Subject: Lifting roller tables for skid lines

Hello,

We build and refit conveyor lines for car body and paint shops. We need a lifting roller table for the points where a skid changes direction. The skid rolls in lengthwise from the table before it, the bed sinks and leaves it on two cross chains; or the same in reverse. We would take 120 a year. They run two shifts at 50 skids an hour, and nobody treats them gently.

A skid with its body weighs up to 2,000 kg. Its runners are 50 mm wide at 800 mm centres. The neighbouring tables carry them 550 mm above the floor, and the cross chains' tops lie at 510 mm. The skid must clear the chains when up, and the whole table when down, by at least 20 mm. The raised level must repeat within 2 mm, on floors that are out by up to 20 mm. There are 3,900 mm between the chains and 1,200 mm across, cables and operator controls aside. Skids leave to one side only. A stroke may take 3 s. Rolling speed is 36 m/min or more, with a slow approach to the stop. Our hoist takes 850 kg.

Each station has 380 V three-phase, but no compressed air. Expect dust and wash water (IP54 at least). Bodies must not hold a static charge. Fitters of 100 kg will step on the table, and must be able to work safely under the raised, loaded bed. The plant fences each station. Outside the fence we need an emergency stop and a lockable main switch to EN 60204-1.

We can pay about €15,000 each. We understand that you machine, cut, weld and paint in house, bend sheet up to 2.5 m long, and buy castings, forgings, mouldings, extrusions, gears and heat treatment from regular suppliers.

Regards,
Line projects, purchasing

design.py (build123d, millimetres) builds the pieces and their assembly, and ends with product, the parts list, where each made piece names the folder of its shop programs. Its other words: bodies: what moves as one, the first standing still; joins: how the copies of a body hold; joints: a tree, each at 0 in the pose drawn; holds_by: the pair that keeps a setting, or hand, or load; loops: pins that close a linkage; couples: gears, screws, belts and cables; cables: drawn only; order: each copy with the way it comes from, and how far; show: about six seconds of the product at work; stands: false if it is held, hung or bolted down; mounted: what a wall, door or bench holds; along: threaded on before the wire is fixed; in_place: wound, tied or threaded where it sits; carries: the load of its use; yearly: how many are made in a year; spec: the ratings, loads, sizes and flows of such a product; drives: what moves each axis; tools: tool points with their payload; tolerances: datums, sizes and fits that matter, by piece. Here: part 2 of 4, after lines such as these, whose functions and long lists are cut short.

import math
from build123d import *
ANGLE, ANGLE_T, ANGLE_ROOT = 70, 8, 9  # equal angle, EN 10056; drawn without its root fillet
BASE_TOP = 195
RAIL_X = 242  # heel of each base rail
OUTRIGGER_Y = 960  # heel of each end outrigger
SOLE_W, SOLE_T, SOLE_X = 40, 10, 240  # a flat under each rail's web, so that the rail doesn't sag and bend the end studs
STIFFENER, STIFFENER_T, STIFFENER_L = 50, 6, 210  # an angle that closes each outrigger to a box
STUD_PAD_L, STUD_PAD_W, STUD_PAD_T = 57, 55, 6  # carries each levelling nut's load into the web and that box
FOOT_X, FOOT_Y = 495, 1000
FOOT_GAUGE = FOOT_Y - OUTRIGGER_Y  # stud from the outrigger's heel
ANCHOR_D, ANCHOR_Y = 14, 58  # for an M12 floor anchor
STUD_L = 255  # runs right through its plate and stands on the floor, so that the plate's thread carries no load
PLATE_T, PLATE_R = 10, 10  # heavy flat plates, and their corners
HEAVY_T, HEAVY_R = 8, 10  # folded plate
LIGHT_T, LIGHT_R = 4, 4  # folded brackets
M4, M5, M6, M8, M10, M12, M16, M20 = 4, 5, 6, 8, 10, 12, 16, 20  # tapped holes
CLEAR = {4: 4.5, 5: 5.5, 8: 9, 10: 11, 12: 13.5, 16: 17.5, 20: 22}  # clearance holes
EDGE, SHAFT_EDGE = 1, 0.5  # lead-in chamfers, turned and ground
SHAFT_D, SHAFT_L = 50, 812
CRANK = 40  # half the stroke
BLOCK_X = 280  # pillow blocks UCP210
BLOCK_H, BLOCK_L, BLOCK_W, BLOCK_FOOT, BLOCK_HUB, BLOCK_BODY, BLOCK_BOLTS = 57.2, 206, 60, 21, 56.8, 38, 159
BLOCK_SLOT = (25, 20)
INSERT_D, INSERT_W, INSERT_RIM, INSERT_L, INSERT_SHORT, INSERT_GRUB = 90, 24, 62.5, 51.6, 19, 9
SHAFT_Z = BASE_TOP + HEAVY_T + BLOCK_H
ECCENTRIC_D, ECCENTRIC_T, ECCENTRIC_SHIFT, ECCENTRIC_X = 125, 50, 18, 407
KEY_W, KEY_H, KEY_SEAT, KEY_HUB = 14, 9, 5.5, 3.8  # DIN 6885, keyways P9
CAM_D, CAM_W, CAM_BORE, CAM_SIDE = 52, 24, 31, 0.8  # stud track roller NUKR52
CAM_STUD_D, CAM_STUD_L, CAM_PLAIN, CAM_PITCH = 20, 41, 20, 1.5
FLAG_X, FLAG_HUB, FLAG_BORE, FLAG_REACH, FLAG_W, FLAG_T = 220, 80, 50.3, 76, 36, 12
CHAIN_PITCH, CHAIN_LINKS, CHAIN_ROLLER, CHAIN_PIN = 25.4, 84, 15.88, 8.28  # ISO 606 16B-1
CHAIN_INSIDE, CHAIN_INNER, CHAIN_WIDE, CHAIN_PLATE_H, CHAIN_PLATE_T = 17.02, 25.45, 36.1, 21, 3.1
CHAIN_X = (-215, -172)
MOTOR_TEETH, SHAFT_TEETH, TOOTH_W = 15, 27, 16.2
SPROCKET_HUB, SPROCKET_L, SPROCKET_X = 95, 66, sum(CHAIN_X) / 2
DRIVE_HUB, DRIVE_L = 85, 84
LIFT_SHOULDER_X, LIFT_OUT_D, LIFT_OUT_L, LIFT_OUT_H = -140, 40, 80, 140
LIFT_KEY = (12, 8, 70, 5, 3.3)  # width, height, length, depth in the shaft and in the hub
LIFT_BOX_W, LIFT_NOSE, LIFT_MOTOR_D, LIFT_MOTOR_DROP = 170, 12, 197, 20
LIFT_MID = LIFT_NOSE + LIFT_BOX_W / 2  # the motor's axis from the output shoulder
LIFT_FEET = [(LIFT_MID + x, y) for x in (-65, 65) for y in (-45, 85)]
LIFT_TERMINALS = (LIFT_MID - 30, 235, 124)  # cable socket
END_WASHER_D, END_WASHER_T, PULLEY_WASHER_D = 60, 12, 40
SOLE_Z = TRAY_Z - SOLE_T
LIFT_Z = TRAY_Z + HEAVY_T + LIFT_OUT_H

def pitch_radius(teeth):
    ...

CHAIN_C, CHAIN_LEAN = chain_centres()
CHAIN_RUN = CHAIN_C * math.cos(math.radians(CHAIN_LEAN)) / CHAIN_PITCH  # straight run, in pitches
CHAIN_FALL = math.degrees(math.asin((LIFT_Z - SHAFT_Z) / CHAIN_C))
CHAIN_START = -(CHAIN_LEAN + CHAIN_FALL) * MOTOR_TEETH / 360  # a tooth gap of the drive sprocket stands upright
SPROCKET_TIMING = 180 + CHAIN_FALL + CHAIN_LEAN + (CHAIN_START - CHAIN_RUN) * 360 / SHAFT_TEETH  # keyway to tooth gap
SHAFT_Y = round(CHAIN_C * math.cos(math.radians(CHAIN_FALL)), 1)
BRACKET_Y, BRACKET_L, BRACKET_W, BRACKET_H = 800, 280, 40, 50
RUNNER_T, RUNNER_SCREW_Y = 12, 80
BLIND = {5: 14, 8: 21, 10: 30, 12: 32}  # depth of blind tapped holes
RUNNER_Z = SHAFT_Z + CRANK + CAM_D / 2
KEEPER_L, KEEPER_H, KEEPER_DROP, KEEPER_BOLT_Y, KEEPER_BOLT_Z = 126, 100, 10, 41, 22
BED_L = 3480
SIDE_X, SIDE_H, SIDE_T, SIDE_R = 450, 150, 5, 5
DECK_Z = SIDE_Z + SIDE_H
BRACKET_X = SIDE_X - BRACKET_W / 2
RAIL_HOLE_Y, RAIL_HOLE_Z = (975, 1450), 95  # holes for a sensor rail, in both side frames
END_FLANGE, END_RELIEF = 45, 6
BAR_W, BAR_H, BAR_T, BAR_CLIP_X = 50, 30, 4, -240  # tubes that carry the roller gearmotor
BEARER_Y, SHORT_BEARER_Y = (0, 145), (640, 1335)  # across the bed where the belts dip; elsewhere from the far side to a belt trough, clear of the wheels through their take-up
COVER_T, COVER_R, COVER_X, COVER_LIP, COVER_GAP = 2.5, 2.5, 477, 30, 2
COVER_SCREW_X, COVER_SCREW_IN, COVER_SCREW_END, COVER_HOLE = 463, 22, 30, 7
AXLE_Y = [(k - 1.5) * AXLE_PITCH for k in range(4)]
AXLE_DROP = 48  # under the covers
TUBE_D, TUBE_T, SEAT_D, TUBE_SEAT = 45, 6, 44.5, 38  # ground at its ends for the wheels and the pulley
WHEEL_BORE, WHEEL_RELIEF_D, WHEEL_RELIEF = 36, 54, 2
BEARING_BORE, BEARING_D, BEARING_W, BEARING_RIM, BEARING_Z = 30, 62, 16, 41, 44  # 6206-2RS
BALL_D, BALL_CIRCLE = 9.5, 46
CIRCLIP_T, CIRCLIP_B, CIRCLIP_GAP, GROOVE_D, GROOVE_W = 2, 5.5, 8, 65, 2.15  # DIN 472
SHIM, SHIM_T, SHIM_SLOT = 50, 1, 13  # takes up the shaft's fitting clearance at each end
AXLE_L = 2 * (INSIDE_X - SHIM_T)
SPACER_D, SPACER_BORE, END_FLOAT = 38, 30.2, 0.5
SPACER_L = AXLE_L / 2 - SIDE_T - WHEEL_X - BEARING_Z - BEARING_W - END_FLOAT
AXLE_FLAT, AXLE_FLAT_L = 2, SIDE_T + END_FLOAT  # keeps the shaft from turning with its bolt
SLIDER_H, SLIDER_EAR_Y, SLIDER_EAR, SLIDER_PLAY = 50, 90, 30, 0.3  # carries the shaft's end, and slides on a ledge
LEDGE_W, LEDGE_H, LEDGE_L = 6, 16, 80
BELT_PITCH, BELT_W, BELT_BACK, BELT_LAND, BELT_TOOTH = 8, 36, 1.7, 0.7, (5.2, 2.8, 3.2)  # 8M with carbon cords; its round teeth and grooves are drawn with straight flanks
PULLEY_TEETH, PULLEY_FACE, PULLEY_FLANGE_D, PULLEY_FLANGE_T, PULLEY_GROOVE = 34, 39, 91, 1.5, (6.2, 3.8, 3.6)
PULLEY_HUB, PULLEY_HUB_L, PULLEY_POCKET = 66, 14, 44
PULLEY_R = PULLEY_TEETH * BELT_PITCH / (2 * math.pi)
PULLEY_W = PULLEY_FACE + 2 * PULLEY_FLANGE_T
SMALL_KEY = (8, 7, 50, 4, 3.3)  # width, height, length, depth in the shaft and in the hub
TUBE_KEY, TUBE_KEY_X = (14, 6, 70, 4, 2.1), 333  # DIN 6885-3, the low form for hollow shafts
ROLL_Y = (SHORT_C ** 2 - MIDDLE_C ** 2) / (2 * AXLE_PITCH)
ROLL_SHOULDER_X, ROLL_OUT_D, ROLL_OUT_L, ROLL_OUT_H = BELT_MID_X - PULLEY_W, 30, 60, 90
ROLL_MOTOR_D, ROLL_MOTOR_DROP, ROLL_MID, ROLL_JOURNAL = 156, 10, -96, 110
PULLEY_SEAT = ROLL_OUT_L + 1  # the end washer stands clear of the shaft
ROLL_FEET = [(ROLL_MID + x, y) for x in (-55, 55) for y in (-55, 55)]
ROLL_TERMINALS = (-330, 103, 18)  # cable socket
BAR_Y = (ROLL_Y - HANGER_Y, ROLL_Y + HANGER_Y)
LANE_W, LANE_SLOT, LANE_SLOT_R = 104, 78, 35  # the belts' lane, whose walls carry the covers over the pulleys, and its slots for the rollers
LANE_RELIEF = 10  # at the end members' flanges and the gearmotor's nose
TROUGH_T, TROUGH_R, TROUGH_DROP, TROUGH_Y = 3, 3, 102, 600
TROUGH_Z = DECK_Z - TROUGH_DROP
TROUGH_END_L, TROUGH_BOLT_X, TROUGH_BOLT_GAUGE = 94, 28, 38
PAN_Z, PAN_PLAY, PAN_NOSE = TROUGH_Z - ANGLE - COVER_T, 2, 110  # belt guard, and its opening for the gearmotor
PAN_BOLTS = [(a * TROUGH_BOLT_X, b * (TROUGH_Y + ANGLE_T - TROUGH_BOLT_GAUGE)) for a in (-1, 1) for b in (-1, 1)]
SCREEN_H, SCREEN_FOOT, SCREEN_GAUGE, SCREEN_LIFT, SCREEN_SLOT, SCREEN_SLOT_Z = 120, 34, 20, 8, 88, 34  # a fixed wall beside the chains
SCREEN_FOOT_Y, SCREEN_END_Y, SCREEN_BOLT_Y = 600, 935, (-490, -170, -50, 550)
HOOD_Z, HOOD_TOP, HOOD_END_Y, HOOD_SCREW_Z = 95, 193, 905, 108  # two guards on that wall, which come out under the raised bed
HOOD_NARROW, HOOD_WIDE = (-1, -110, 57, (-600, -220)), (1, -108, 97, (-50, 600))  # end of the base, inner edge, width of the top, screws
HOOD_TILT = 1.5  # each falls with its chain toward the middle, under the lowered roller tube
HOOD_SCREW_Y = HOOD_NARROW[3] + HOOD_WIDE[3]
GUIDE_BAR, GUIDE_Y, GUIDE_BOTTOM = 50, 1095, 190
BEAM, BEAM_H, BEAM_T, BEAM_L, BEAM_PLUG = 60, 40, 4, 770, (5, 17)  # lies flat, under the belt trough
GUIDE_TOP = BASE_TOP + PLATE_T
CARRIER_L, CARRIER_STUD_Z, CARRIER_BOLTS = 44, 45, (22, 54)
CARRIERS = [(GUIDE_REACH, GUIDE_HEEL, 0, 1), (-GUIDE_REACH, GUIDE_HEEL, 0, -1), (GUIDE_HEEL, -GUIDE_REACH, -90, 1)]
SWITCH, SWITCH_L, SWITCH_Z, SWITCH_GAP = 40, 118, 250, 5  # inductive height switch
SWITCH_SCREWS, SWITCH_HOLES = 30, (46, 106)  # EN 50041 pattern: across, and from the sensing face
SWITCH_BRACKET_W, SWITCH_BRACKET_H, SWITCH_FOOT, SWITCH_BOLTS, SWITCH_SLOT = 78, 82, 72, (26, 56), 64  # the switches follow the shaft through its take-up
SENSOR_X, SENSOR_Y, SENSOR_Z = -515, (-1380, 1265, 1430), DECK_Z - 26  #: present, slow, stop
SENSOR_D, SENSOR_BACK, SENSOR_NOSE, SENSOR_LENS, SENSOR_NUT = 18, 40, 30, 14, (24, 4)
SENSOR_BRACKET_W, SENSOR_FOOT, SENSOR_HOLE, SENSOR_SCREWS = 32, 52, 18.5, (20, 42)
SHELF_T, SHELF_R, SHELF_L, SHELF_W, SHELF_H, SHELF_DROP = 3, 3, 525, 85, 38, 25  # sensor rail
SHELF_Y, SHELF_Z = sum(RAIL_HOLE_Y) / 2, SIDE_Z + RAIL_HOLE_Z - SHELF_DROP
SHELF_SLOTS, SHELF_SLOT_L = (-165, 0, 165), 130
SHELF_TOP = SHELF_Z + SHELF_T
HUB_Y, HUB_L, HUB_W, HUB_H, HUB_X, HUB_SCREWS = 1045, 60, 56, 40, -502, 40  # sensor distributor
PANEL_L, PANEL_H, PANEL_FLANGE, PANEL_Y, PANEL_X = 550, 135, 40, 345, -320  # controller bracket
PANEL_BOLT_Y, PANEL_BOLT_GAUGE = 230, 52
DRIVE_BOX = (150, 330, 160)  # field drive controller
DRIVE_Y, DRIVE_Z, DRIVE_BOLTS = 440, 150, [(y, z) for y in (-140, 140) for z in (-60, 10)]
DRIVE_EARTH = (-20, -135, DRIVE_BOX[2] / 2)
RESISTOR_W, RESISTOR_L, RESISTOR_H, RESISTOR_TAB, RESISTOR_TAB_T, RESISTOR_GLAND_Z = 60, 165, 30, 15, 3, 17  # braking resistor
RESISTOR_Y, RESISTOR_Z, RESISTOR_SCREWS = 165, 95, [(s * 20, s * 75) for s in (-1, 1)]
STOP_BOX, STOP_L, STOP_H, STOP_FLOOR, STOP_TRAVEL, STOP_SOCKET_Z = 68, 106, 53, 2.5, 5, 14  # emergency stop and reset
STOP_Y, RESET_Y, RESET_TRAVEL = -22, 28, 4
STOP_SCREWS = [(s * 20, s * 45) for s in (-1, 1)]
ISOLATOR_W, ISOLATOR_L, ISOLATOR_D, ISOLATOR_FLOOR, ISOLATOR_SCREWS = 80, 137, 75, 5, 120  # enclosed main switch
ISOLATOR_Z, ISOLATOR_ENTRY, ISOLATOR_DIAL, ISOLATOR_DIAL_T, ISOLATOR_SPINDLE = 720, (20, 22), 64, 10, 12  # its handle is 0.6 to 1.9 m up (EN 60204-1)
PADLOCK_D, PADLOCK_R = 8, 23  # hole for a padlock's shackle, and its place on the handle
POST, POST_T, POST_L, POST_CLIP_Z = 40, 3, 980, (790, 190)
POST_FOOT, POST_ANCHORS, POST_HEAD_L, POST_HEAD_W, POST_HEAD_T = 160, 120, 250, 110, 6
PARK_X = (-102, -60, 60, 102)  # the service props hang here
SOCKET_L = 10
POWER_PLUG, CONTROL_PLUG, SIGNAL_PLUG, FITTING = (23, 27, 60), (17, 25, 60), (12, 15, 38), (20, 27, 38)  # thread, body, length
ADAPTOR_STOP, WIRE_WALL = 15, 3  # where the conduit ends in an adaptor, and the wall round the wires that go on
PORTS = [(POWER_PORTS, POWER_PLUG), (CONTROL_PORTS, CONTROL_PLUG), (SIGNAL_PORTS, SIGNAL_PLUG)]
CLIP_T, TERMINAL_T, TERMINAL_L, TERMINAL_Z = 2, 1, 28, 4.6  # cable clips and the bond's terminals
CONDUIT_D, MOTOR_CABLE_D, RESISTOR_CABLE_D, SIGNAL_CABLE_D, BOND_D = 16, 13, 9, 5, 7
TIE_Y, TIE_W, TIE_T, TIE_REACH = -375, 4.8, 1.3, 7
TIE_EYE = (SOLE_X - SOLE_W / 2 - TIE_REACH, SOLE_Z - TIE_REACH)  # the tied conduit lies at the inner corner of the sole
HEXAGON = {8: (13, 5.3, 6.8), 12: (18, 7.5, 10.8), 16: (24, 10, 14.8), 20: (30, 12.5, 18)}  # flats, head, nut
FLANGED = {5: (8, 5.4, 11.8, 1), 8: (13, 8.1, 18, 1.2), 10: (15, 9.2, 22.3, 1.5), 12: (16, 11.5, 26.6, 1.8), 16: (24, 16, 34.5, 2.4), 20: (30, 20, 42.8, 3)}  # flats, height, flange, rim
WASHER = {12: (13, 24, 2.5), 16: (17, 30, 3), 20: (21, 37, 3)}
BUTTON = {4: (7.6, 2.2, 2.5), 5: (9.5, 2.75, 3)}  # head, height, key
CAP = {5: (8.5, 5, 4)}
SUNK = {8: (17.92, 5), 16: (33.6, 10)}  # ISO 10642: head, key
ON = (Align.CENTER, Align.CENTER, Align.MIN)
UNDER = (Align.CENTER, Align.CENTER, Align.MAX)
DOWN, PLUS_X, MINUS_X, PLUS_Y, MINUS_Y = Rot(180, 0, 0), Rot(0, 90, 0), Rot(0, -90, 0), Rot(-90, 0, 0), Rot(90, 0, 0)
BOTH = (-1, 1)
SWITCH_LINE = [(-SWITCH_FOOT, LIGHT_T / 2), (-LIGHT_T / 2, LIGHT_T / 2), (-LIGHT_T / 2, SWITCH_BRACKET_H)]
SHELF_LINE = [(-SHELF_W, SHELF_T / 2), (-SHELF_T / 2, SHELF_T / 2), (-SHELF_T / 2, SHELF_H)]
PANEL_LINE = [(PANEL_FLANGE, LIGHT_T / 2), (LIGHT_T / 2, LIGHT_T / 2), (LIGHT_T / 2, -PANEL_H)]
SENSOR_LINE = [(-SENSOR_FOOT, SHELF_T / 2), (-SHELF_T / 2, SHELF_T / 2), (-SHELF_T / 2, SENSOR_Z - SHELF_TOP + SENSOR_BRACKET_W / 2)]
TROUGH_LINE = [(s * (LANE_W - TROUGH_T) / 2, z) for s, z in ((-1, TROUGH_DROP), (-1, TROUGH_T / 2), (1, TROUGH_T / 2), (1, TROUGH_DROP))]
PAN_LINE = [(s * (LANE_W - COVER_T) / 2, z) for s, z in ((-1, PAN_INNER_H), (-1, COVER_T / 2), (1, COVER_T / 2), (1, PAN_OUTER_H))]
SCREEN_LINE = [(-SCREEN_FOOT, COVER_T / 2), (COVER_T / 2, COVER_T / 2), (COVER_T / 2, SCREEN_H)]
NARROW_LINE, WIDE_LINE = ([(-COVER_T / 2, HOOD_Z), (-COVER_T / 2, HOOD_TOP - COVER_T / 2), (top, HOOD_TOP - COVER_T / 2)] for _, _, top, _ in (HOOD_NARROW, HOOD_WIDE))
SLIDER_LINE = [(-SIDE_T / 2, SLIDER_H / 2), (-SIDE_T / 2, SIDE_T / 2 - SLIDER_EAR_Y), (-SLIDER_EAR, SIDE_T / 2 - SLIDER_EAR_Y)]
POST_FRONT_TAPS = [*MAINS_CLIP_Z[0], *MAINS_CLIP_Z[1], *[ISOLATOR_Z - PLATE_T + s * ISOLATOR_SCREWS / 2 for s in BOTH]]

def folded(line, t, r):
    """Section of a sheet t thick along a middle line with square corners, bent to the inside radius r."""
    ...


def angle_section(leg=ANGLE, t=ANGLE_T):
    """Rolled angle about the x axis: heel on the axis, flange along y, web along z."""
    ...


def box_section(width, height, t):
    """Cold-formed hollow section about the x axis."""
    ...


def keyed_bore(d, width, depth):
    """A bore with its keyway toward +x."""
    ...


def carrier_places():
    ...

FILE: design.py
def make_axle_shaft():
    with BuildPart() as shaft:
        with BuildSketch(Plane.YZ):
            Circle(BEARING_BORE / 2)
        extrude(amount=AXLE_L / 2, both=True)
        chamfer(shaft.edges().filter_by(GeomType.CIRCLE), SHAFT_EDGE)
        with Locations(*[(s * AXLE_L / 2, 0, BEARING_BORE / 2) for s in BOTH]):
            Box(2 * AXLE_FLAT_L, BEARING_BORE, AXLE_FLAT, align=UNDER, mode=Mode.SUBTRACT)
        with Locations(Pos(AXLE_L / 2, 0, 0) * PLUS_X, Pos(-AXLE_L / 2, 0, 0) * MINUS_X):
            Cylinder(M12 / 2, BLIND[12], align=UNDER, mode=Mode.SUBTRACT)
    return shaft.part


def make_axle_slider():
    radius = (BEARING_BORE + SLIDER_PLAY) / 2
    with BuildPart() as slider:
        extrude(folded(SLIDER_LINE, SIDE_T, SIDE_R), amount=SLIDER_H / 2, both=True)
        with BuildSketch(Plane.YZ):  # the tension screw pushes on the shaft's flat
            Circle(radius)
            with Locations((AXLE_FLAT - radius, 0)):
                Rectangle(AXLE_FLAT, BEARING_BORE, align=(Align.MAX, Align.CENTER), mode=Mode.SUBTRACT)
        extrude(amount=-SIDE_T, mode=Mode.SUBTRACT)
    return slider.part


def make_axle_ledge():
    with BuildPart() as ledge:
        Box(LEDGE_W, LEDGE_L, LEDGE_H)
    return ledge.part


def make_axle_spacer():
    with BuildPart() as spacer:
        Cylinder(SPACER_D / 2, SPACER_L, align=ON)
        Cylinder(SPACER_BORE / 2, SPACER_L, align=ON, mode=Mode.SUBTRACT)
        chamfer(spacer.edges().filter_by(GeomType.CIRCLE).group_by(Axis.Z)[-1], EDGE / 2)
    return spacer.part


def make_pulley_washer():
    with BuildPart() as washer:
        with BuildSketch():
            Circle(PULLEY_WASHER_D / 2)
            Circle(CLEAR[10] / 2, mode=Mode.SUBTRACT)
        extrude(amount=HEAVY_T)
    return washer.part


# ---------------------------------------------------------------- guards
def tube_slots(floor, *axles):
    """Open at the top, so that the rollers lift out."""
    with BuildSketch(Plane.YZ, mode=Mode.PRIVATE) as slots:
        with Locations(*[(y, DECK_Z - floor) for y in axles]):
            RectangleRounded(LANE_SLOT, 2 * (AXLE_DROP + LANE_SLOT_R), LANE_SLOT_R)
    return slots.sketch


def make_belt_trough():
    with BuildPart() as trough:
        extrude(Plane.XZ.offset(-TROUGH_Y) * folded(TROUGH_LINE, TROUGH_T, TROUGH_R), amount=BED_L / 2 - SIDE_T - TROUGH_Y, dir=(0, 1, 0))
        extrude(tube_slots(TROUGH_Z, AXLE_Y[3]), amount=LANE_W, both=True, mode=Mode.SUBTRACT)
        with Locations((0, BED_L / 2, TROUGH_DROP)):  # under the end member's flange
            Box(LANE_W, 2 * (END_FLANGE + EDGE), LANE_RELIEF, align=UNDER, mode=Mode.SUBTRACT)
    return trough.part


def make_trough_end():
    with BuildPart() as end:
        extrude(angle_section(), amount=TROUGH_END_L / 2, both=True)
        with Locations(*[(s * TROUGH_BOLT_X, TROUGH_BOLT_GAUGE) for s in BOTH]):
            Cylinder(M8 / 2, ANGLE_T, align=ON, mode=Mode.SUBTRACT)
    return end.part


def make_belt_guard():
    with BuildPart() as guard:
        extrude(Plane.XZ * folded(PAN_LINE, COVER_T, COVER_R), amount=TROUGH_Y - PAN_PLAY, both=True)
        extrude(tube_slots(PAN_Z, *AXLE_Y[1:3]), amount=LANE_W, both=True, mode=Mode.SUBTRACT)
        with Locations(*[(0, y, DECK_Z - BAR_H - PAN_PLAY - PAN_Z) for y in BAR_Y + BEARER_Y]):  # for the cradle bars and cover bearers
            Box(LANE_W, BAR_W + 4 * PAN_PLAY, 2 * BAR_H, align=ON, mode=Mode.SUBTRACT)
        with Locations((-LANE_W / 2, ROLL_Y)):  # for the gearmotor's nose, right through the bend
            Box(2 * LANE_RELIEF, PAN_NOSE, DECK_Z - PAN_Z, align=ON, mode=Mode.SUBTRACT)
        with Locations(*PAN_BOLTS):
            Cylinder(CLEAR[8] / 2, COVER_T, align=ON, mode=Mode.SUBTRACT)
    return guard.part


def make_chain_screen():
    """Stands on the far rail, and stays there."""
    with BuildPart() as screen:
        extrude(Plane.XZ * folded(SCREEN_LINE, COVER_T, COVER_R), amount=SCREEN_END_Y, both=True)
        with Locations(*[(0, s * SCREEN_END_Y) for s in BOTH]):  # clears the bearing pads
            Box(2 * SCREEN_FOOT, 2 * (SCREEN_END_Y - SCREEN_FOOT_Y), SCREEN_LIFT, align=ON, mode=Mode.SUBTRACT)
        with BuildSketch(Plane.YZ):
            with Locations(*[(s * SHAFT_Y, SCREEN_H) for s in BOTH]):  # open at the top, so that the shafts lift out
                RectangleRounded(SCREEN_SLOT, 2 * (SCREEN_H - SCREEN_SLOT_Z), SHAFT_D / 2)
            with Locations(*[(y, HOOD_SCREW_Z) for y in HOOD_SCREW_Y]):
                Circle(M5 / 2)
        extrude(amount=COVER_T, mode=Mode.SUBTRACT)
        with Locations(*[(-SCREEN_GAUGE, y) for y in SCREEN_BOLT_Y]):
            Cylinder(CLEAR[8] / 2, COVER_T, align=ON, mode=Mode.SUBTRACT)
    return screen.part


def hood_tilt(end):
    """Turns a guard about its top, over the lift shaft."""
    pivot = Pos(0, end * SHAFT_Y, HOOD_TOP)
    return pivot * Rot(end * HOOD_TILT, 0, 0) * pivot.inverse()


def chain_guard(line, end, start, _, screws):
    """Covers a chain from above; it lies wholly over the lift shaft."""
    with BuildPart(mode=Mode.PRIVATE) as guard:
        extrude(Plane.XZ.offset(-start) * folded(line, COVER_T, COVER_R), amount=HOOD_END_Y - end * start, dir=(0, end, 0))
        with Locations(*[hood_tilt(end).inverse() * Pos(0, y, HOOD_SCREW_Z) * MINUS_X for y in screws]):
            Cylinder(COVER_HOLE / 2, COVER_T, align=ON, mode=Mode.SUBTRACT)
    return guard.part


def make_narrow_chain_guard():
    return chain_guard(NARROW_LINE, *HOOD_NARROW)


def make_wide_chain_guard():
    return chain_guard(WIDE_LINE, *HOOD_WIDE)


# ---------------------------------------------------------------- brackets for the electrics
def make_switch_bracket():
    with BuildPart() as bracket:
        extrude(Plane.XZ * folded(SWITCH_LINE, LIGHT_T, LIGHT_R), amount=SWITCH_BRACKET_W / 2, both=True)
        with Locations(*[(-x, 0) for x in SWITCH_BOLTS]):
            Cylinder(CLEAR[8] / 2, LIGHT_T, align=ON, mode=Mode.SUBTRACT)
        with BuildSketch(Plane.YZ):
            with Locations(*[(0, SWITCH_Z - BASE_TOP + s * SWITCH_SCREWS / 2) for s in BOTH]):
                SlotOverall(SWITCH_SLOT, CLEAR[5])
        extrude(amount=-LIGHT_T, mode=Mode.SUBTRACT)
    return bracket.part


def make_sensor_rail():
    with BuildPart() as rail:
        extrude(Plane.XZ * folded(SHELF_LINE, SHELF_T, SHELF_R), amount=SHELF_L / 2, both=True)
        with BuildSketch():
            with Locations(*[(SENSOR_X + SIDE_X, y) for y in SHELF_SLOTS]):
                SlotOverall(SHELF_SLOT_L, CLEAR[5], rotation=90)
        extrude(amount=SHELF_T, mode=Mode.SUBTRACT)
        with Locations(*[Pos(0, y - SHELF_Y, SHELF_DROP) * MINUS_X for y in RAIL_HOLE_Y]):
            Cylinder(CLEAR[8] / 2, SHELF_T, align=ON, mode=Mode.SUBTRACT)
    return rail.part


def make_sensor_bracket():
    with BuildPart() as bracket:
        extrude(Plane.YZ * folded(SENSOR_LINE, SHELF_T, SHELF_R), amount=SENSOR_BRACKET_W / 2, both=True)
        fillet(bracket.edges().filter_by(Axis.Y).group_by(Axis.Z)[-1], SENSOR_BRACKET_W / 2 - EDGE)
        with Locations(Pos(0, 0, SENSOR_Z - SHELF_TOP) * MINUS_Y):
            Cylinder(SENSOR_HOLE / 2, SHELF_T, align=ON, mode=Mode.SUBTRACT)
        with Locations(*[(0, -y) for y in SENSOR_SCREWS]):
            Cylinder(CLEAR[5] / 2, SHELF_T, align=ON, mode=Mode.SUBTRACT)
    return bracket.part


def make_controller_bracket():
    with BuildPart() as bracket:
        extrude(Plane.XZ * folded(PANEL_LINE, LIGHT_T, LIGHT_R), amount=PANEL_L / 2, both=True)
        with Locations(*[(-RAIL_X - PANEL_BOLT_GAUGE - PANEL_X, s * PANEL_BOLT_Y) for s in BOTH]):
            Cylinder(CLEAR[8] / 2, LIGHT_T, align=ON, mode=Mode.SUBTRACT)
        with BuildSketch(Plane.YZ):
            with Locations(*[(DRIVE_Y - PANEL_Y + y, DRIVE_Z - BASE_TOP + z) for y, z in DRIVE_BOLTS]):
                Circle(CLEAR[8] / 2)
            with Locations(*[(RESISTOR_Y - PANEL_Y + y, RESISTOR_Z - BASE_TOP + z) for z, y in RESISTOR_SCREWS]):
                Circle(M5 / 2)
        extrude(amount=LIGHT_T, mode=Mode.SUBTRACT)
    return bracket.part


def make_stop_post_foot():
    with BuildPart() as foot:
        with BuildSketch():
            RectangleRounded(POST_FOOT, POST_FOOT, PLATE_R)
            with GridLocations(POST_ANCHORS, POST_ANCHORS, 2, 2):
                Circle(ANCHOR_D / 2, mode=Mode.SUBTRACT)
        extrude(amount=PLATE_T)
    return foot.part


def make_stop_post():
    with BuildPart() as post:
        extrude(box_section(POST, POST, POST_T), amount=POST_L)
        with Locations(*[Pos(x, POST / 2, 0) * MINUS_Y for x in POST_CLIP_Z], *[Pos(x, 0, POST / 2) * DOWN for x in POST_FRONT_TAPS]):
            Cylinder(M5 / 2, POST_T, align=ON, mode=Mode.SUBTRACT)
    return post.part


def make_stop_post_head():
    with BuildPart() as head:
        with BuildSketch():
            RectangleRounded(POST_HEAD_L, POST_HEAD_W, PLATE_R)
            with Locations(*STOP_SCREWS):
                Circle(M4 / 2, mode=Mode.SUBTRACT)
            with Locations(*[(x, 0) for x in PARK_X]):
                Circle(CLEAR[16] / 2, mode=Mode.SUBTRACT)
        extrude(amount=POST_HEAD_T)
    return head.part


# Each is drawn as its fixed and its turning part, without single balls or needles
def make_pillow_block():
    with BuildPart() as housing:
        with BuildSketch():
            RectangleRounded(BLOCK_W, BLOCK_L, 0.3 * BLOCK_W)
        extrude(amount=BLOCK_FOOT)
        fillet(housing.edges().group_by(Axis.Z)[-1], 2)
        with BuildSketch(Plane.YZ):
            with Locations((0, BLOCK_H)):
                Circle(BLOCK_HUB)
            Polygon((-1.1 * BLOCK_HUB, BLOCK_FOOT / 2), (1.1 * BLOCK_HUB, BLOCK_FOOT / 2), (BLOCK_HUB, BLOCK_H), (-BLOCK_HUB, BLOCK_H), align=None)
        extrude(amount=BLOCK_BODY / 2, both=True)
        with Locations(Pos(0, 0, BLOCK_H) * Rot(35, 0, 0)):  # grease nipple
            Cylinder(3.5, BLOCK_HUB + 7, align=ON)
        with Locations(Pos(0, 0, BLOCK_H) * PLUS_X):  # the sealed outer ring lies deep in the housing
            Cylinder(INSERT_RIM / 2 + 0.05, BLOCK_W, mode=Mode.SUBTRACT)
            with Locations((0, 0, INSERT_W / 2), DOWN * Pos(0, 0, INSERT_W / 2)):
                Cylinder(INSERT_D / 2 - 2, BLOCK_BODY, align=ON, mode=Mode.SUBTRACT)
        with BuildSketch():
            with GridLocations(0, BLOCK_BOLTS, 1, 2):
                SlotOverall(*BLOCK_SLOT, rotation=90)
        extrude(amount=BLOCK_FOOT, mode=Mode.SUBTRACT)
    return housing.part


def make_pillow_block_ring():  # it is sold with two set screws; one is drawn
    with BuildPart() as ring:
        with Locations((0, 0, -INSERT_SHORT)):
            Cylinder(INSERT_RIM / 2, INSERT_L, align=ON)
            Cylinder(SHAFT_D / 2, INSERT_L, align=ON, mode=Mode.SUBTRACT)
        chamfer(ring.edges().filter_by(GeomType.CIRCLE), 0.6)
        with Locations(Pos(0, 0, INSERT_L - INSERT_SHORT - INSERT_GRUB) * MINUS_X):
            Cylinder(M10 / 2, INSERT_RIM, align=ON, mode=Mode.SUBTRACT)
    return ring.part


def make_track_roller_stud():
    with BuildPart() as stud:
        Cylinder(CAM_STUD_D / 2, CAM_STUD_L, align=UNDER)
        chamfer(stud.edges().group_by(Axis.Z)[0], EDGE)
        Cylinder(CAM_BORE / 2, CAM_W + 2 * CAM_SIDE, align=ON)
        with Locations((0, 0, 0), (0, 0, CAM_W + 2 * CAM_SIDE - 3)):  # side plates
            Cylinder(CAM_BORE / 2 + 3, 3, align=ON)
        with BuildSketch(Plane.XY.offset(CAM_W + 2 * CAM_SIDE)):
            RegularPolygon(10 / 2, 6, major_radius=False)
        extrude(amount=-7, mode=Mode.SUBTRACT)
    return stud.part


def make_track_roller():
    with BuildPart() as roller:
        with Locations((0, 0, CAM_SIDE)):
            Cylinder(CAM_D / 2, CAM_W, align=ON)
        chamfer(roller.edges().filter_by(GeomType.CIRCLE), EDGE)
        Cylinder(CAM_BORE / 2 + 0.03, 2 * CAM_W, align=ON, mode=Mode.SUBTRACT)
        with Locations((0, 0, 0), (0, 0, CAM_W + 2 * CAM_SIDE - 3.05)):
            Cylinder(CAM_BORE / 2 + 3.2, 3.05, align=ON, mode=Mode.SUBTRACT)
    return roller.part


def make_bearing_outer_ring():
    with BuildPart() as ring:
        Cylinder(BEARING_D / 2, BEARING_W, align=ON)
        chamfer(ring.edges().filter_by(GeomType.CIRCLE), 0.6)
        Cylinder(BEARING_RIM / 2 + 0.03, BEARING_W, align=ON, mode=Mode.SUBTRACT)
        with Locations((0, 0, 0), (0, 0, BEARING_W)):  # seals
            Cylinder(WHEEL_RELIEF_D / 2 - 1, 1, mode=Mode.SUBTRACT)
        with Locations((0, 0, BEARING_W / 2)):  # the balls, which locate the inner ring, are drawn as one bead
            Torus(BALL_CIRCLE / 2, BALL_D / 2 - 0.1)
    return ring.part


def make_bearing_inner_ring():
    with BuildPart() as ring:
        Cylinder(BEARING_RIM / 2, BEARING_W, align=ON)
        Cylinder(BEARING_BORE / 2, BEARING_W, align=ON, mode=Mode.SUBTRACT)
        with Locations((0, 0, BEARING_W / 2)):  # raceway
            Torus(BALL_CIRCLE / 2, BALL_D / 2, mode=Mode.SUBTRACT)
    return ring.part


def make_circlip():
    with BuildPart() as ring:
        with BuildSketch():
            Circle(GROOVE_D / 2)
            with Locations((0, -0.2 * CIRCLIP_B)):
                Circle(GROOVE_D / 2 - 0.8 * CIRCLIP_B, mode=Mode.SUBTRACT)
            with Locations(*[(s * CIRCLIP_GAP, CIRCLIP_B - GROOVE_D / 2) for s in BOTH]):
                Circle(3.5)
                Circle(1.25, mode=Mode.SUBTRACT)
            Rectangle(CIRCLIP_GAP, GROOVE_D, align=(Align.CENTER, Align.MAX), mode=Mode.SUBTRACT)
        extrude(amount=CIRCLIP_T)
    return ring.part


# ---------------------------------------------------------------- bought: chain and belt drives
def sprocket_teeth(teeth):
    """ISO 606 tooth form, a gap toward +x."""
    seat, radius = 0.505 * CHAIN_ROLLER + 0.1, pitch_radius(teeth)
    half = math.radians(70 - 45 / teeth)
    x, y = radius - seat * math.cos(half), seat * math.sin(half)
    rise = 0.55 * CHAIN_PITCH
    with BuildSketch(mode=Mode.PRIVATE) as gap:
        with BuildLine():
            ThreePointArc((x, y), (radius - seat, 0), (x, -y))
            Polyline((x, -y), (x + rise * math.sin(half), -y - rise * math.cos(half)), (x + rise * math.sin(half), y + rise * math.cos(half)), (x, y))
        make_face()
    with BuildSketch(mode=Mode.PRIVATE) as wheel:
        Circle(radius + 0.2 * CHAIN_PITCH)
        with PolarLocations(0, teeth):
            add(gap.sketch, mode=Mode.SUBTRACT)
    return wheel.sketch


def make_lift_sprocket():
    with BuildPart() as sprocket:
        extrude(Rot(0, 0, SPROCKET_TIMING) * sprocket_teeth(SHAFT_TEETH), amount=TOOTH_W / 2, both=True)
        Cylinder(SPROCKET_HUB / 2, SPROCKET_L - TOOTH_W / 2, align=ON)
        extrude(keyed_bore(SHAFT_D, KEY_W, KEY_HUB), amount=SPROCKET_L, both=True, mode=Mode.SUBTRACT)
        with Locations(Pos(0, 0, SPROCKET_L / 2) * PLUS_X):
            Cylinder(M10 / 2, SPROCKET_HUB, align=ON, mode=Mode.SUBTRACT)
    return sprocket.part


def make_drive_sprocket():
    with BuildPart() as sprocket:
        Cylinder(DRIVE_HUB / 2, DRIVE_L, align=ON)
        for x in CHAIN_X:
            extrude(Pos(0, 0, LIFT_SHOULDER_X - x) * sprocket_teeth(MOTOR_TEETH), amount=TOOTH_W / 2, both=True)
        extrude(keyed_bore(LIFT_OUT_D, LIFT_KEY[0], LIFT_KEY[4]), amount=DRIVE_L, mode=Mode.SUBTRACT)
    return sprocket.part


def chain_links():
    """The middle of each link, clockwise from the top of the drive sprocket."""
    small, large = Vector(0, pitch_radius(MOTOR_TEETH)), Vector(0, pitch_radius(SHAFT_TEETH))
    far, wrap = Vector(CHAIN_C, 0), SHAFT_TEETH * (0.5 - CHAIN_LEAN / 180)
    pins = []
    for s in (CHAIN_START + k for k in range(CHAIN_LINKS)):
        if s < CHAIN_RUN:
            pins.append((small + Vector(s * CHAIN_PITCH, 0)).rotate(Axis.Z, -CHAIN_LEAN))
        elif s < CHAIN_RUN + wrap:
            pins.append(far + large.rotate(Axis.Z, -CHAIN_LEAN - (s - CHAIN_RUN) * 360 / SHAFT_TEETH))
        elif s < 2 * CHAIN_RUN + wrap:
            pins.append(far - (large + Vector((s - CHAIN_RUN - wrap) * CHAIN_PITCH, 0)).rotate(Axis.Z, CHAIN_LEAN))
        else:
            pins.append(-small.rotate(Axis.Z, CHAIN_LEAN - (s - 2 * CHAIN_RUN - wrap) * 360 / MOTOR_TEETH))
    return [Location((p + q) / 2, (0, 0, math.degrees(math.atan2(q.Y - p.Y, q.X - p.X)))) for p, q in zip(pins, pins[1:] + pins[:1])]


def make_lift_chain():  # all its links are one solid, and the connecting link is drawn like the rest
    with BuildPart() as inner:
        with BuildSketch():
            SlotCenterToCenter(CHAIN_PITCH, CHAIN_PLATE_H)
        extrude(amount=CHAIN_INNER / 2, both=True)
        Box(2 * CHAIN_PITCH, CHAIN_PLATE_H, CHAIN_INSIDE, mode=Mode.SUBTRACT)
        with GridLocations(CHAIN_PITCH, 0, 2, 1):
            Cylinder(CHAIN_ROLLER / 2, CHAIN_INSIDE)
            Cylinder(CHAIN_PIN / 2, CHAIN_WIDE)
    with BuildPart() as outer:
        with BuildSketch(*[Plane.XY.offset(s * (CHAIN_INNER + CHAIN_PLATE_T + 0.2) / 2) for s in BOTH]):
            SlotCenterToCenter(CHAIN_PITCH, CHAIN_PLATE_H - 2)
        extrude(amount=CHAIN_PLATE_T / 2, both=True)
    with BuildPart() as chain:
        add([(outer if k % 2 else inner).part.moved(place) for k, place in enumerate(chain_links())], clean=False)
    return chain.part

def double_pulley():
    """Two rows of teeth, each between flanges."""
    mouth, floor, depth = PULLEY_GROOVE
    with BuildPart(mode=Mode.PRIVATE) as pulley:
        with BuildSketch():
            Circle(PULLEY_R - BELT_LAND)
            with PolarLocations(PULLEY_R - BELT_LAND, PULLEY_TEETH):
                Polygon((0, mouth / 2), (-depth, floor / 2), (-depth, -floor / 2), (0, -mouth / 2), align=None, mode=Mode.SUBTRACT)
        extrude(amount=2 * PULLEY_W)
        with Locations(*[(0, 0, row + z) for row in (0, PULLEY_W) for z in (0, PULLEY_W - PULLEY_FLANGE_T)]):
            Cylinder(PULLEY_FLANGE_D / 2, PULLEY_FLANGE_T, align=ON)
    return pulley.part


def make_axle_pulley():  # all four rollers are alike, so a row is idle on the outer ones
    length = 2 * PULLEY_W + PULLEY_HUB_L
    with BuildPart() as pulley:
        add(double_pulley())
        with Locations((0, 0, length)):
            Cylinder(PULLEY_HUB / 2, PULLEY_HUB_L, align=UNDER)
        extrude(keyed_bore(SEAT_D, TUBE_KEY[0], TUBE_KEY[4]), amount=length, mode=Mode.SUBTRACT)
        with Locations((0, 0, 0), Pos(0, 0, length) * DOWN):
            Cone(SEAT_D / 2 + EDGE, SEAT_D / 2 - EDGE, 2 * EDGE, align=ON, mode=Mode.SUBTRACT)
        with Locations(Pos(0, 0, length - PULLEY_HUB_L / 2) * PLUS_X):
            Cylinder(M6 / 2, PULLEY_HUB, align=ON, mode=Mode.SUBTRACT)
    return pulley.part


def make_motor_pulley():
    with BuildPart() as pulley:
        add(double_pulley())
        extrude(keyed_bore(ROLL_OUT_D, SMALL_KEY[0], SMALL_KEY[4]), amount=2 * PULLEY_W, mode=Mode.SUBTRACT)
        with Locations((0, 0, PULLEY_SEAT)):
            Cylinder(PULLEY_POCKET / 2, PULLEY_W, align=ON, mode=Mode.SUBTRACT)
    return pulley.part


def make_belt(centres, tilt=0):
    """Endless toothed belt round two equal pulleys, the first at the origin."""
    def point(s, h):
        turn, s = divmod(s, centres + math.pi * PULLEY_R)
        angle = max(s - centres, 0) / PULLEY_R
        x, y = min(s, centres) + (PULLEY_R + h) * math.sin(angle), (PULLEY_R + h) * math.cos(angle)
        return (centres - x, -y) if turn % 2 else (x, y)

    root, tip, depth = BELT_TOOTH
    tooth = [(-root / 2, 0), (-tip / 2, depth), (tip / 2, depth), (root / 2, 0)]
    inside = [point((k + tilt * PULLEY_TEETH / 360) * BELT_PITCH + u, -BELT_LAND - h) for k in range(2 * centres // BELT_PITCH + PULLEY_TEETH) for u, h in tooth]
    with BuildPart() as belt:
        with BuildSketch():
            with Locations((centres / 2, 0)):
                SlotCenterToCenter(centres, 2 * (PULLEY_R + BELT_BACK))
            Polygon(*inside[::-1], align=None, mode=Mode.SUBTRACT)
        extrude(amount=BELT_W / 2, both=True)
    return belt.part


def make_key(width, height, length, *_):
    with BuildPart() as key:
        with BuildSketch():
            SlotOverall(length, width)
        extrude(amount=height)
        chamfer(key.edges().group_by(Axis.Z)[0] + key.edges().group_by(Axis.Z)[-1], 0.4)
    return key.part


# ---------------------------------------------------------------- bought: gearmotors
def motor_body(d, length, cowl):
    """Finned brake motor along z, from its flange to the fan cowl."""
    with BuildPart(mode=Mode.PRIVATE) as motor:
        with BuildSketch():
            Circle(0.42 * d)
            with PolarLocations(0.44 * d, 24):
                Rectangle(0.1 * d, 3.5)
        extrude(amount=length - cowl)
        Cylinder(0.5 * d, 14, align=ON)
        with Locations((0, 0, length)):
            Cylinder(d / 2, cowl, align=UNDER)
        fillet(motor.edges().group_by(Axis.Z)[-1], 0.1 * d)
        with BuildSketch(Plane.XY.offset(length)):  # air inlet
            with PolarLocations(0.24 * d, 12):
                SlotOverall(0.22 * d, 0.04 * d)
        extrude(amount=-4, mode=Mode.SUBTRACT)
    return motor.part


def make_lift_gearmotor():
    """Helical-bevel brake gearmotor; the origin is the output shoulder and the shaft points to -x."""
    with BuildPart() as unit:
        with BuildSketch(Plane.YZ.offset(LIFT_NOSE + 14)) as case:
            Polygon((-85, -120), (135, -120), (135, 55), (85, 88), (-85, 88), align=None)
            fillet(case.vertices(), 22)
        extrude(amount=LIFT_BOX_W - 28)
        with Locations((LIFT_MID, 20, -LIFT_OUT_H)):  # feet
            Box(LIFT_BOX_W, 170, 26, align=ON)
        with Locations(Pos(LIFT_MID, 0, 0) * PLUS_X):  # bearing bosses
            Cylinder(62, LIFT_BOX_W)
        with Locations(Pos(LIFT_MID, 130, -LIFT_MOTOR_DROP) * PLUS_Y):
            Cylinder(78, 45, align=ON)
        with Locations(Pos(LIFT_MID, 175, -LIFT_MOTOR_DROP) * PLUS_Y):
            add(motor_body(LIFT_MOTOR_D, 400, 175))
        with BuildSketch(Plane.XY.offset(55)):  # terminal box
            with Locations((LIFT_MID, LIFT_TERMINALS[1] + 65)):
                RectangleRounded(110, 130, 10)
        extrude(amount=85)
        with Locations(Pos(LIFT_TERMINALS) * MINUS_Y):
            Cylinder(POWER_PLUG[0] / 2, SOCKET_L, align=ON)
        with Locations((LIFT_MID, 30, 88)):  # breather
            Cylinder(8, 12, align=ON)
        with Locations(PLUS_X):
            Cylinder(LIFT_OUT_D / 2 + 5.03, LIFT_BOX_W, align=ON, mode=Mode.SUBTRACT)
        with Locations(*[(x, y, -LIFT_OUT_H) for x, y in LIFT_FEET]):
            Cylinder(M12 / 2, 26, align=ON, mode=Mode.SUBTRACT)
    return unit.part


def make_roller_gearmotor():
    """Inline helical brake gearmotor; the origin is the output shoulder and the shaft points to +x."""
    with BuildPart() as unit:
        with BuildSketch(Plane.YZ.offset(-30)):
            with Locations((0, -8)):
                RectangleRounded(124, 138, 18)
        extrude(amount=-120)
        with Locations((ROLL_MID, 0, -ROLL_OUT_H)):  # feet
            Box(140, 145, 18, align=ON)
        with Locations(Pos(-4, 0, 0) * MINUS_X):
            Cone(36, 52, 26, align=ON)
        with Locations(Pos(-150, 0, -ROLL_MOTOR_DROP) * MINUS_X):
            add(motor_body(ROLL_MOTOR_D, 295, 125))
        with BuildSketch(Plane.XZ.offset(-60)):  # terminal box
            with Locations((ROLL_TERMINALS[0] + 60, -ROLL_MOTOR_DROP)):
                RectangleRounded(120, 100, 10)
        extrude(amount=-65)
        with Locations(Pos(ROLL_TERMINALS) * MINUS_X):
            Cylinder(POWER_PLUG[0] / 2, SOCKET_L, align=ON)
        with Locations((ROLL_MID, 25, 61)):  # breather
            Cylinder(6, 9, align=ON)
        with Locations(MINUS_X):
            Cylinder(ROLL_OUT_D / 2 + 5.03, ROLL_JOURNAL, align=ON, mode=Mode.SUBTRACT)
        with Locations(*[(x, y, -ROLL_OUT_H) for x, y in ROLL_FEET]):
            Cylinder(M8 / 2, 18, align=ON, mode=Mode.SUBTRACT)
    return unit.part


def make_output_shaft(d, length, inside, key, tap):
    """A gearmotor's output shaft along z, with its key toward +x and a tapped centre."""
    width, height, key_length, depth, _ = key
    with BuildPart() as shaft:
        Cylinder(d / 2, length, align=ON)
        chamfer(shaft.edges().group_by(Axis.Z)[-1], EDGE)
        Cylinder(d / 2 + 5, inside - 0.05, align=UNDER)
        with BuildSketch(Plane.YZ.offset(d / 2 - depth)):
            with Locations((0, length / 2)):
                SlotOverall(key_length, width, rotation=90)
        extrude(amount=height)
        with Locations((0, 0, length)):
            Cylinder(tap / 2, 2.5 * tap, align=UNDER, mode=Mode.SUBTRACT)
    return shaft.part


def make_drive_controller():
    """Its back lies on x = 0 and its front faces -x."""
    deep, long, high = DRIVE_BOX
    with BuildPart() as unit:
        with BuildSketch(Plane.YZ):
            RectangleRounded(long, high, 10)
        extrude(amount=-deep)
        with BuildSketch(Plane.YZ.offset(-deep)):  # cooling fins
            with GridLocations(14, 0, 21, 1):
                Rectangle(4, high - 24)
        extrude(amount=-20)
        for ports, plug in PORTS:
            with Locations(*port_places(ports)):
                Cylinder(plug[0] / 2, SOCKET_L, align=ON)
        with Locations(*[Pos(0, y, z) * MINUS_X for y, z in DRIVE_BOLTS], Pos(DRIVE_EARTH) * DOWN):
            Cylinder(M8 / 2, 20, align=ON, mode=Mode.SUBTRACT)
    return unit.part


def port_places(ports):
    return [Pos(-x, end * DRIVE_BOX[1] / 2, z) * Rot(-90 * end, 0, 0) for end, x, z in ports]


def make_braking_resistor():
    """Wire-wound, in a finned aluminium case; its lead leaves toward -y."""
    length = RESISTOR_L - 2 * RESISTOR_TAB
    with BuildPart() as resistor:
        Box(RESISTOR_W, length, RESISTOR_H, align=ON)
        with Locations((0, 0, RESISTOR_H)):
            with GridLocations(7, 0, 7, 1):
                Box(4, length, 3, align=UNDER, mode=Mode.SUBTRACT)
        Box(RESISTOR_W, RESISTOR_L, RESISTOR_TAB_T, align=ON)
        with Locations(Pos(0, -length / 2, RESISTOR_GLAND_Z) * MINUS_Y):
            Cylinder(RESISTOR_CABLE_D, RESISTOR_TAB, align=ON)
            Cylinder(RESISTOR_CABLE_D / 2, RESISTOR_TAB, align=ON, mode=Mode.SUBTRACT)
        with Locations(*RESISTOR_SCREWS):
            Cylinder(CLEAR[5] / 2, RESISTOR_TAB_T, align=ON, mode=Mode.SUBTRACT)
    return resistor.part


def make_stop_box():
    with BuildPart() as box:
        with BuildSketch():
            RectangleRounded(STOP_BOX, STOP_L, 5)
        extrude(amount=STOP_H)
        fillet(box.edges().group_by(Axis.Z)[-1], 2)
        with Locations(*[(x, y, STOP_H) for x, y in STOP_SCREWS]):  # fixing wells, outside the seal
            CounterBoreHole(CLEAR[4] / 2, 5, STOP_H - STOP_FLOOR)
        with Locations(Pos(0, STOP_L / 2, STOP_SOCKET_Z) * PLUS_Y):
            Cylinder(SIGNAL_PLUG[0] / 2, SOCKET_L, align=ON)
        with Locations((0, STOP_Y, STOP_H), (0, RESET_Y, STOP_H)):
            Cylinder(15, 11, align=ON)
        with Locations((0, STOP_Y, STOP_H)):
            Cylinder(9.05, 22, mode=Mode.SUBTRACT)
        with Locations((0, RESET_Y, STOP_H - RESET_TRAVEL)):
            Cylinder(11.05, 22, align=ON, mode=Mode.SUBTRACT)
    return box.part


def make_stop_button():
    with BuildPart() as button:
        with Locations((0, STOP_Y, STOP_H + 20)):
            Cylinder(20, 19, align=ON)
            fillet(button.edges().group_by(Axis.Z)[-1], 9)
            Cylinder(9, 25, align=UNDER)
    return button.part


def make_reset_button():
    with BuildPart() as button:
        with Locations((0, RESET_Y, STOP_H)):
            Cylinder(11, 11, align=ON)
        chamfer(button.edges().group_by(Axis.Z)[-1], EDGE / 2)
    return button.part


def isolator_entries():
    across, up = ISOLATOR_ENTRY
    return [Pos(-ISOLATOR_L / 2, s * across, up) * MINUS_X for s in BOTH]


def make_isolator():
    """Its back lies on z = 0, and its two conduit entries face -x."""
    with BuildPart() as case:
        with BuildSketch():
            RectangleRounded(ISOLATOR_L, ISOLATOR_W, 6)
        extrude(amount=ISOLATOR_D)
        fillet(case.edges().group_by(Axis.Z)[-1], 3)
        with Locations((0, 0, ISOLATOR_D)):  # locking ring, with the hole that meets the handle's at OFF
            Cylinder(ISOLATOR_DIAL / 2, ISOLATOR_DIAL_T, align=ON)
            Cylinder(ISOLATOR_SPINDLE / 2 + 0.05, 2 * ISOLATOR_DIAL_T, mode=Mode.SUBTRACT)
        with Locations((0, PADLOCK_R, ISOLATOR_D)):
            Cylinder(PADLOCK_D / 2, ISOLATOR_DIAL_T, align=ON, mode=Mode.SUBTRACT)
            Box(PADLOCK_D, ISOLATOR_DIAL / 2, PADLOCK_D, align=(Align.CENTER, Align.MIN, Align.MIN), mode=Mode.SUBTRACT)
        with Locations((0, 0, ISOLATOR_D)):
            with GridLocations(ISOLATOR_SCREWS, 0, 2, 1):  # fixing wells, outside the seal
                CounterBoreHole(CLEAR[5] / 2, 6, ISOLATOR_D - ISOLATOR_FLOOR)
        with Locations(*isolator_entries()):
            Cylinder(FITTING[0] / 2, SOCKET_L + 2, align=UNDER, mode=Mode.SUBTRACT)
    return case.part


def make_isolator_handle():
    """Drawn at ON."""
    with BuildPart() as handle:
        Cylinder(ISOLATOR_DIAL / 2 - 2, 4, align=ON)
        with BuildSketch():
            with Locations((-6, 0)):
                SlotOverall(44, 14)
        extrude(amount=25)
        fillet(handle.edges().group_by(Axis.Z)[-1], 3)
        Cylinder(ISOLATOR_SPINDLE / 2, 2 * ISOLATOR_DIAL_T, align=UNDER)
        with Locations((PADLOCK_R, 0)):
            Cylinder(PADLOCK_D / 2, 4, align=ON, mode=Mode.SUBTRACT)
    return handle.part


def make_height_switch():
    """Its sensing face lies on y = 0 and looks toward +y."""
    with BuildPart() as switch:
        with BuildSketch(Plane.XZ):
            RectangleRounded(SWITCH, SWITCH, 5)
        extrude(amount=SWITCH_L)
        chamfer(switch.faces().filter_by(Axis.Y).edges(), 3)
        with Locations(Pos(0, -SWITCH_L, 0) * PLUS_Y):  # conduit entry M20
            Cylinder(FITTING[0] / 2, 12, align=ON, mode=Mode.SUBTRACT)
        with Locations(*[Pos(0, -y, s * SWITCH_SCREWS / 2) * PLUS_X for y in SWITCH_HOLES for s in BOTH]):
            Cylinder(5.3 / 2, SWITCH, mode=Mode.SUBTRACT)
    return switch.part


def make_conduit_fitting():
    thread, body, length = FITTING
    with BuildPart() as fitting:
        Cylinder(body / 2 - 1.5, length, align=ON)
        fillet(fitting.edges().group_by(Axis.Z)[-1], 2)
        with BuildSketch():
            RegularPolygon(body / 2, 6, major_radius=False)
        extrude(amount=10)
        Cylinder(thread / 2, SOCKET_L, align=UNDER)
        Cylinder(CONDUIT_D / 2, 2 * length, mode=Mode.SUBTRACT)
    return fitting.part


def make_skid_switch():
    """Threaded barrel along z; its lens looks toward +x."""
    with BuildPart() as switch:
        with Locations((0, 0, -SENSOR_BACK)):
            Cylinder(SENSOR_D / 2, SENSOR_BACK + SENSOR_NOSE, align=ON)
            Cylinder(SIGNAL_PLUG[0] / 2, SOCKET_L, align=UNDER)
        chamfer(switch.edges().group_by(Axis.Z)[-1], EDGE)
        with Locations((SENSOR_D / 2, 0, SENSOR_NOSE)):
            Box(4, SENSOR_D, SENSOR_LENS, align=UNDER, mode=Mode.SUBTRACT)
    return switch.part


def hub_places():
    return [Pos(s * (SENSOR_X - HUB_X), end * HUB_L / 2, HUB_H / 2) * Rot(-90 * end, 0, 0) for end in BOTH for s in BOTH]


def make_sensor_distributor():
    with BuildPart() as hub:
        with BuildSketch():
            RectangleRounded(HUB_W, HUB_L, 4)
        extrude(amount=HUB_H)
        with Locations(*hub_places()):
            Cylinder(SIGNAL_PLUG[0] / 2, SOCKET_L, align=ON)
        with Locations(*[(SENSOR_X - HUB_X, s * HUB_SCREWS / 2) for s in BOTH]):
            Cylinder(CLEAR[5] / 2, HUB_H, align=ON, mode=Mode.SUBTRACT)
    return hub.part


def make_plug(thread, body, length, cable_d):
    """Keyed round plug; its coupling nut starts at z = 0 and its cable leaves at the top."""
    # Its gland closes on the cable, but is drawn at the largest that it takes
    with BuildPart() as plug:
        Cylinder(body / 2, 0.6 * length, align=ON)
        with Locations((0, 0, 0.6 * length)):
            Cone(body / 2, 0.35 * body, 0.4 * length, align=ON)
        Cylinder(thread / 2, SOCKET_L + 1, align=ON, mode=Mode.SUBTRACT)
        Cylinder(cable_d / 2, length, align=ON, mode=Mode.SUBTRACT)
    return plug.part


def make_conduit_plug(thread, body, length, rear):
    """Keyed round plug whose back shell ends in a male thread for a conduit adaptor."""
    with BuildPart() as plug:
        Cylinder(body / 2, length - SOCKET_L, align=ON)
        Cylinder(rear / 2, length, align=ON)
        Cylinder(thread / 2, SOCKET_L + 1, align=ON, mode=Mode.SUBTRACT)
        Cylinder(rear / 2 - WIRE_WALL, length, align=ON, mode=Mode.SUBTRACT)
    return plug.part


def make_conduit_adaptor(thread, flats, length):
    """Screws on to a plug at z = 0; its claws and seal take the conduit at the top."""
    with BuildPart() as adaptor:
        Cylinder(flats / 2 - 0.5, length, align=ON)
        fillet(adaptor.edges().group_by(Axis.Z)[-1], 1.5)
        with BuildSketch():
            RegularPolygon(flats / 2, 6, major_radius=False, rotation=30)
        extrude(amount=SOCKET_L)
        Cylinder(thread / 2, SOCKET_L + 1, align=ON, mode=Mode.SUBTRACT)
        Cylinder(thread / 2 - WIRE_WALL, length, align=ON, mode=Mode.SUBTRACT)
        with Locations((0, 0, ADAPTOR_STOP)):
            Cylinder(CONDUIT_D / 2, length, align=ON, mode=Mode.SUBTRACT)
    return adaptor.part


def clip_eye(d, screw):
    return Pos(-d / 2 - screw - 3.5, 0, d / 2 + 1.5)


def make_cable_clip(d, screw):
    """P-clip; the screw is at the origin and the cable runs along y."""
    eye = clip_eye(d, screw)
    with BuildPart() as clip:
        with Locations(eye * PLUS_Y):
            Cylinder(d / 2 + 1.4, 2.4 * screw)
        with BuildSketch():
            Rectangle(-eye.position.X, 2.4 * screw, align=(Align.MAX, Align.CENTER))
            Circle(1.2 * screw)
            Circle(CLEAR[screw] / 2, mode=Mode.SUBTRACT)
        extrude(amount=CLIP_T)
        with Locations(eye * PLUS_Y):
            Cylinder(d / 2, 2.4 * screw, mode=Mode.SUBTRACT)
    return clip.part


def make_cable_tie():
    """Drawn tight round the base rail and a conduit that lies against its sole."""
    x, z, far, near = TIE_EYE[0] - RAIL_X, TIE_EYE[1] - BASE_TOP, CONDUIT_D / 2 + 1, CONDUIT_D / 4
    with BuildPart() as tie:
        with BuildSketch(Plane.XZ):
            loop = Polygon((ANGLE, 0), (0, 0), (x - far, z + near), (x - far, z - near), (x - near, z - far), (x + near, z - far),
                           (SOLE_X + SOLE_W / 2 - RAIL_X, SOLE_Z - BASE_TOP), (ANGLE, -ANGLE_T), align=None)
            offset(amount=TIE_T)
            add(loop, mode=Mode.SUBTRACT)
        extrude(amount=TIE_W / 2, both=True)
        with Locations((ANGLE + TIE_T / 2, 0, -ANGLE_T / 2)):  # ratchet head
            Box(6, 8, 8, align=(Align.MIN, Align.CENTER, Align.CENTER))
    return tie.part


def make_ring_terminal():
    with BuildPart() as terminal:
        with BuildSketch():
            Circle(8)
            Rectangle(18, 8, align=(Align.MIN, Align.CENTER))
            Circle(8.4 / 2, mode=Mode.SUBTRACT)
        extrude(amount=TERMINAL_T)
        with Locations(Pos(TERMINAL_L, 0, TERMINAL_Z) * PLUS_X):
            Cylinder(BOND_D / 2 + TERMINAL_T, TERMINAL_L / 2, align=UNDER)
    return terminal.part


# ---------------------------------------------------------------- bought: fasteners
def hexagon(flats, height):
    with BuildPart(mode=Mode.PRIVATE) as head:
        with BuildSketch():
            RegularPolygon(flats / 2, 6, major_radius=False)
        extrude(amount=height)
        Cone(0.475 * flats + 1.732 * height, 0.475 * flats, height, align=ON, mode=Mode.INTERSECT)
    return head.part


def make_bolt(d, length):
    with BuildPart() as bolt:
        Cylinder(d / 2, length, align=UNDER)
        chamfer(bolt.edges().group_by(Axis.Z)[0], 0.6)
        add(hexagon(*HEXAGON[d][:2]))
    return bolt.part


def make_nut(d, flats, height):
    with BuildPart() as nut:
        add(hexagon(flats, height))
        Cylinder(d / 2, 3 * d, mode=Mode.SUBTRACT)
    return nut.part


def make_flange_bolt(d, length):
    flats, height, flange, rim = FLANGED[d]
    with BuildPart() as bolt:
        Cylinder(d / 2, length, align=UNDER)
        chamfer(bolt.edges().group_by(Axis.Z)[0], 0.6)
        add(hexagon(flats, height))
        Cylinder(flange / 2, rim, align=ON)
    return bolt.part


def make_flange_nut(d):
    flats, height, flange, rim = FLANGED[d]
    with BuildPart() as nut:
        add(hexagon(flats, d))
        Cylinder(flange / 2, rim, align=ON)
        Cylinder(d / 2, 3 * d, mode=Mode.SUBTRACT)
    return nut.part


def make_washer(bore, outside, thick):
    with BuildPart() as washer:
        Cylinder(outside / 2, thick, align=ON)
        Cylinder(bore / 2, thick, align=ON, mode=Mode.SUBTRACT)
    return washer.part


def make_shim():
    with BuildPart() as shim:
        with BuildSketch():
            RectangleRounded(SHIM, SHIM, 3)
            with Locations((SHIM / 2, 0)):
                SlotCenterToCenter(SHIM, SHIM_SLOT, mode=Mode.SUBTRACT)
        extrude(amount=SHIM_T)
    return shim.part


def make_button_screw(d, length):
    head, height, key = BUTTON[d]
    with BuildPart() as screw:
        Cylinder(head / 2, height, align=ON)
        fillet(screw.edges().group_by(Axis.Z)[-1], 0.8 * height)
        Cylinder(d / 2, length, align=UNDER)
        with BuildSketch(Plane.XY.offset(height)):
            RegularPolygon(key / 2, 6, major_radius=False)
        extrude(amount=-0.6 * height, mode=Mode.SUBTRACT)
    return screw.part


def make_cap_screw(d, length):
    head, height, key = CAP[d]
    with BuildPart() as screw:
        Cylinder(head / 2, height, align=ON)
        chamfer(screw.edges().group_by(Axis.Z)[-1], 0.4)
        Cylinder(d / 2, length, align=UNDER)
        with BuildSketch(Plane.XY.offset(height)):
            RegularPolygon(key / 2, 6, major_radius=False)
        extrude(amount=-0.5 * height, mode=Mode.SUBTRACT)
    return screw.part


def make_sunk_screw(d, length):
    head, key = SUNK[d]
    with BuildPart() as screw:
        Cone(d / 2, head / 2, (head - d) / 2, align=UNDER)
        Cylinder(d / 2, length, align=UNDER)
        with BuildSketch():
            RegularPolygon(key / 2, 6, major_radius=False)
        extrude(amount=-0.6 * key, mode=Mode.SUBTRACT)
    return screw.part


def make_set_screw(d, length):
    with BuildPart() as screw:
        Cylinder(d / 2, length, align=UNDER)
        chamfer(screw.edges().group_by(Axis.Z)[0], 0.6)
        with BuildSketch():
            RegularPolygon(d / 4, 6, major_radius=False)
        extrude(amount=-0.4 * min(length, d), mode=Mode.SUBTRACT)
    return screw.part


def make_stud():
    with BuildPart() as stud:
        Cylinder(M20 / 2, STUD_L, align=UNDER)
        chamfer(stud.edges().filter_by(GeomType.CIRCLE), 0.6)
    return stud.part


def make_beam_plug():
    head, deep = BEAM_PLUG
    with BuildPart() as plug:
        with BuildSketch():
            RectangleRounded(BEAM_H, BEAM, 2 * BEAM_T)
        extrude(amount=head)
        fillet(plug.edges().group_by(Axis.Z)[-1], 2)
        with BuildSketch():
            RectangleRounded(BEAM_H - 2 * BEAM_T - 2, BEAM - 2 * BEAM_T - 2, BEAM_T - 1)
            RectangleRounded(BEAM_H - 2 * BEAM_T - 6, BEAM - 2 * BEAM_T - 6, 1, mode=Mode.SUBTRACT)
        extrude(amount=-deep)
        with BuildSketch(*[Plane.XY.offset(-deep * k / 4.5) for k in range(1, 5)]):  # ribs, drawn as squeezed
            RectangleRounded(BEAM_H - 2 * BEAM_T, BEAM - 2 * BEAM_T, BEAM_T)
            RectangleRounded(BEAM_H - 2 * BEAM_T - 4, BEAM - 2 * BEAM_T - 4, 2, mode=Mode.SUBTRACT)
        extrude(amount=1)
    return plug.part


# ---------------------------------------------------------------- places
TURNS = [Rot(0, 0, 0), Rot(0, 0, 180)]
ENDS = TURNS[::-1]  # entry end first
FEET = [Pos(s * FOOT_X, y) for s in (1, -1) for y in (-FOOT_Y, 0, FOOT_Y)]
STIFFENER_X, STIFFENER_IN = RAIL_X + ANGLE_T + STIFFENER_L / 2, ANGLE_T + STIFFENER  # its heel, from its outrigger's heel
STIFFENERS = [end * Pos(s * STIFFENER_X, -OUTRIGGER_Y - STIFFENER_IN, BASE_TOP - STIFFENER_IN) for end in TURNS for s in (1, -1)]
STIFFENERS += [turn * Pos(STIFFENER_X, STIFFENER_IN - FOOT_GAUGE, BASE_TOP - STIFFENER_IN) * TURNS[1] for turn in TURNS]
STUD_PAD_Z = BASE_TOP - ANGLE_T - STUD_PAD_T / 2
STUD_PADS = [end * Pos(s * FOOT_X, -FOOT_Y, STUD_PAD_Z) * (DOWN if s > 0 else TURNS[1]) for end in TURNS for s in (1, -1)] + [turn * Pos(FOOT_X, 0, STUD_PAD_Z) for turn in TURNS]
SHAFTS = [Pos(0, s * SHAFT_Y, SHAFT_Z) for s in BOTH]
CRANKS = [shaft * turn for shaft in SHAFTS for turn in TURNS]
BLOCKS = [crank * Pos(BLOCK_X, 0, -BLOCK_H) for crank in CRANKS]
BLOCK_ENDS = [block * turn for block in BLOCKS for turn in TURNS]
ECCENTRICS = [crank * Pos(ECCENTRIC_X, 0, 0) * PLUS_X for crank in CRANKS]
CAM_X = ECCENTRIC_X + WASHER[20][2]
CAMS = [crank * Pos(CAM_X, 0, CRANK) * PLUS_X for crank in CRANKS]
SPROCKETS = [shaft * Pos(x, 0, 0) * turn * PLUS_X for shaft, x, turn in zip(SHAFTS, CHAIN_X, TURNS)]
CHAINS = [Pos(x, 0, LIFT_Z) * turn * Rot(-CHAIN_FALL, 0, 0) * Plane.YZ.location for x, turn in zip(CHAIN_X, ENDS)]
LIFT_OUT = Pos(LIFT_SHOULDER_X, 0, LIFT_Z) * MINUS_X
FLAG = Pos(FLAG_X - FLAG_T / 2, -SHAFT_Y, SHAFT_Z) * PLUS_X * Rot(0, 0, -90)
BRACKETS = [Pos(0, s * BRACKET_Y, RUNNER_Z) * turn * Pos(BRACKET_X, 0, 0) for s in BOTH for turn in TURNS]
KEEPERS = [bracket * Pos(BRACKET_W / 2, 0, RUNNER_T + KEEPER_BOLT_Z) * PLUS_X for bracket in BRACKETS]
GUIDES = [end * Pos(0, GUIDE_Y, GUIDE_TOP) for end in ENDS]
CARRIER_PLACES = [guide * place for guide in GUIDES for place in carrier_places()]
PUSHERS = [place * Pos(0, ANGLE_T / 2, 0) * Rot(0, 0, 90 - 90 * c[3]) * Pos(CARRIER_L / 2, 0, 0) for place, c in zip(CARRIER_PLACES, CARRIERS * 2)]
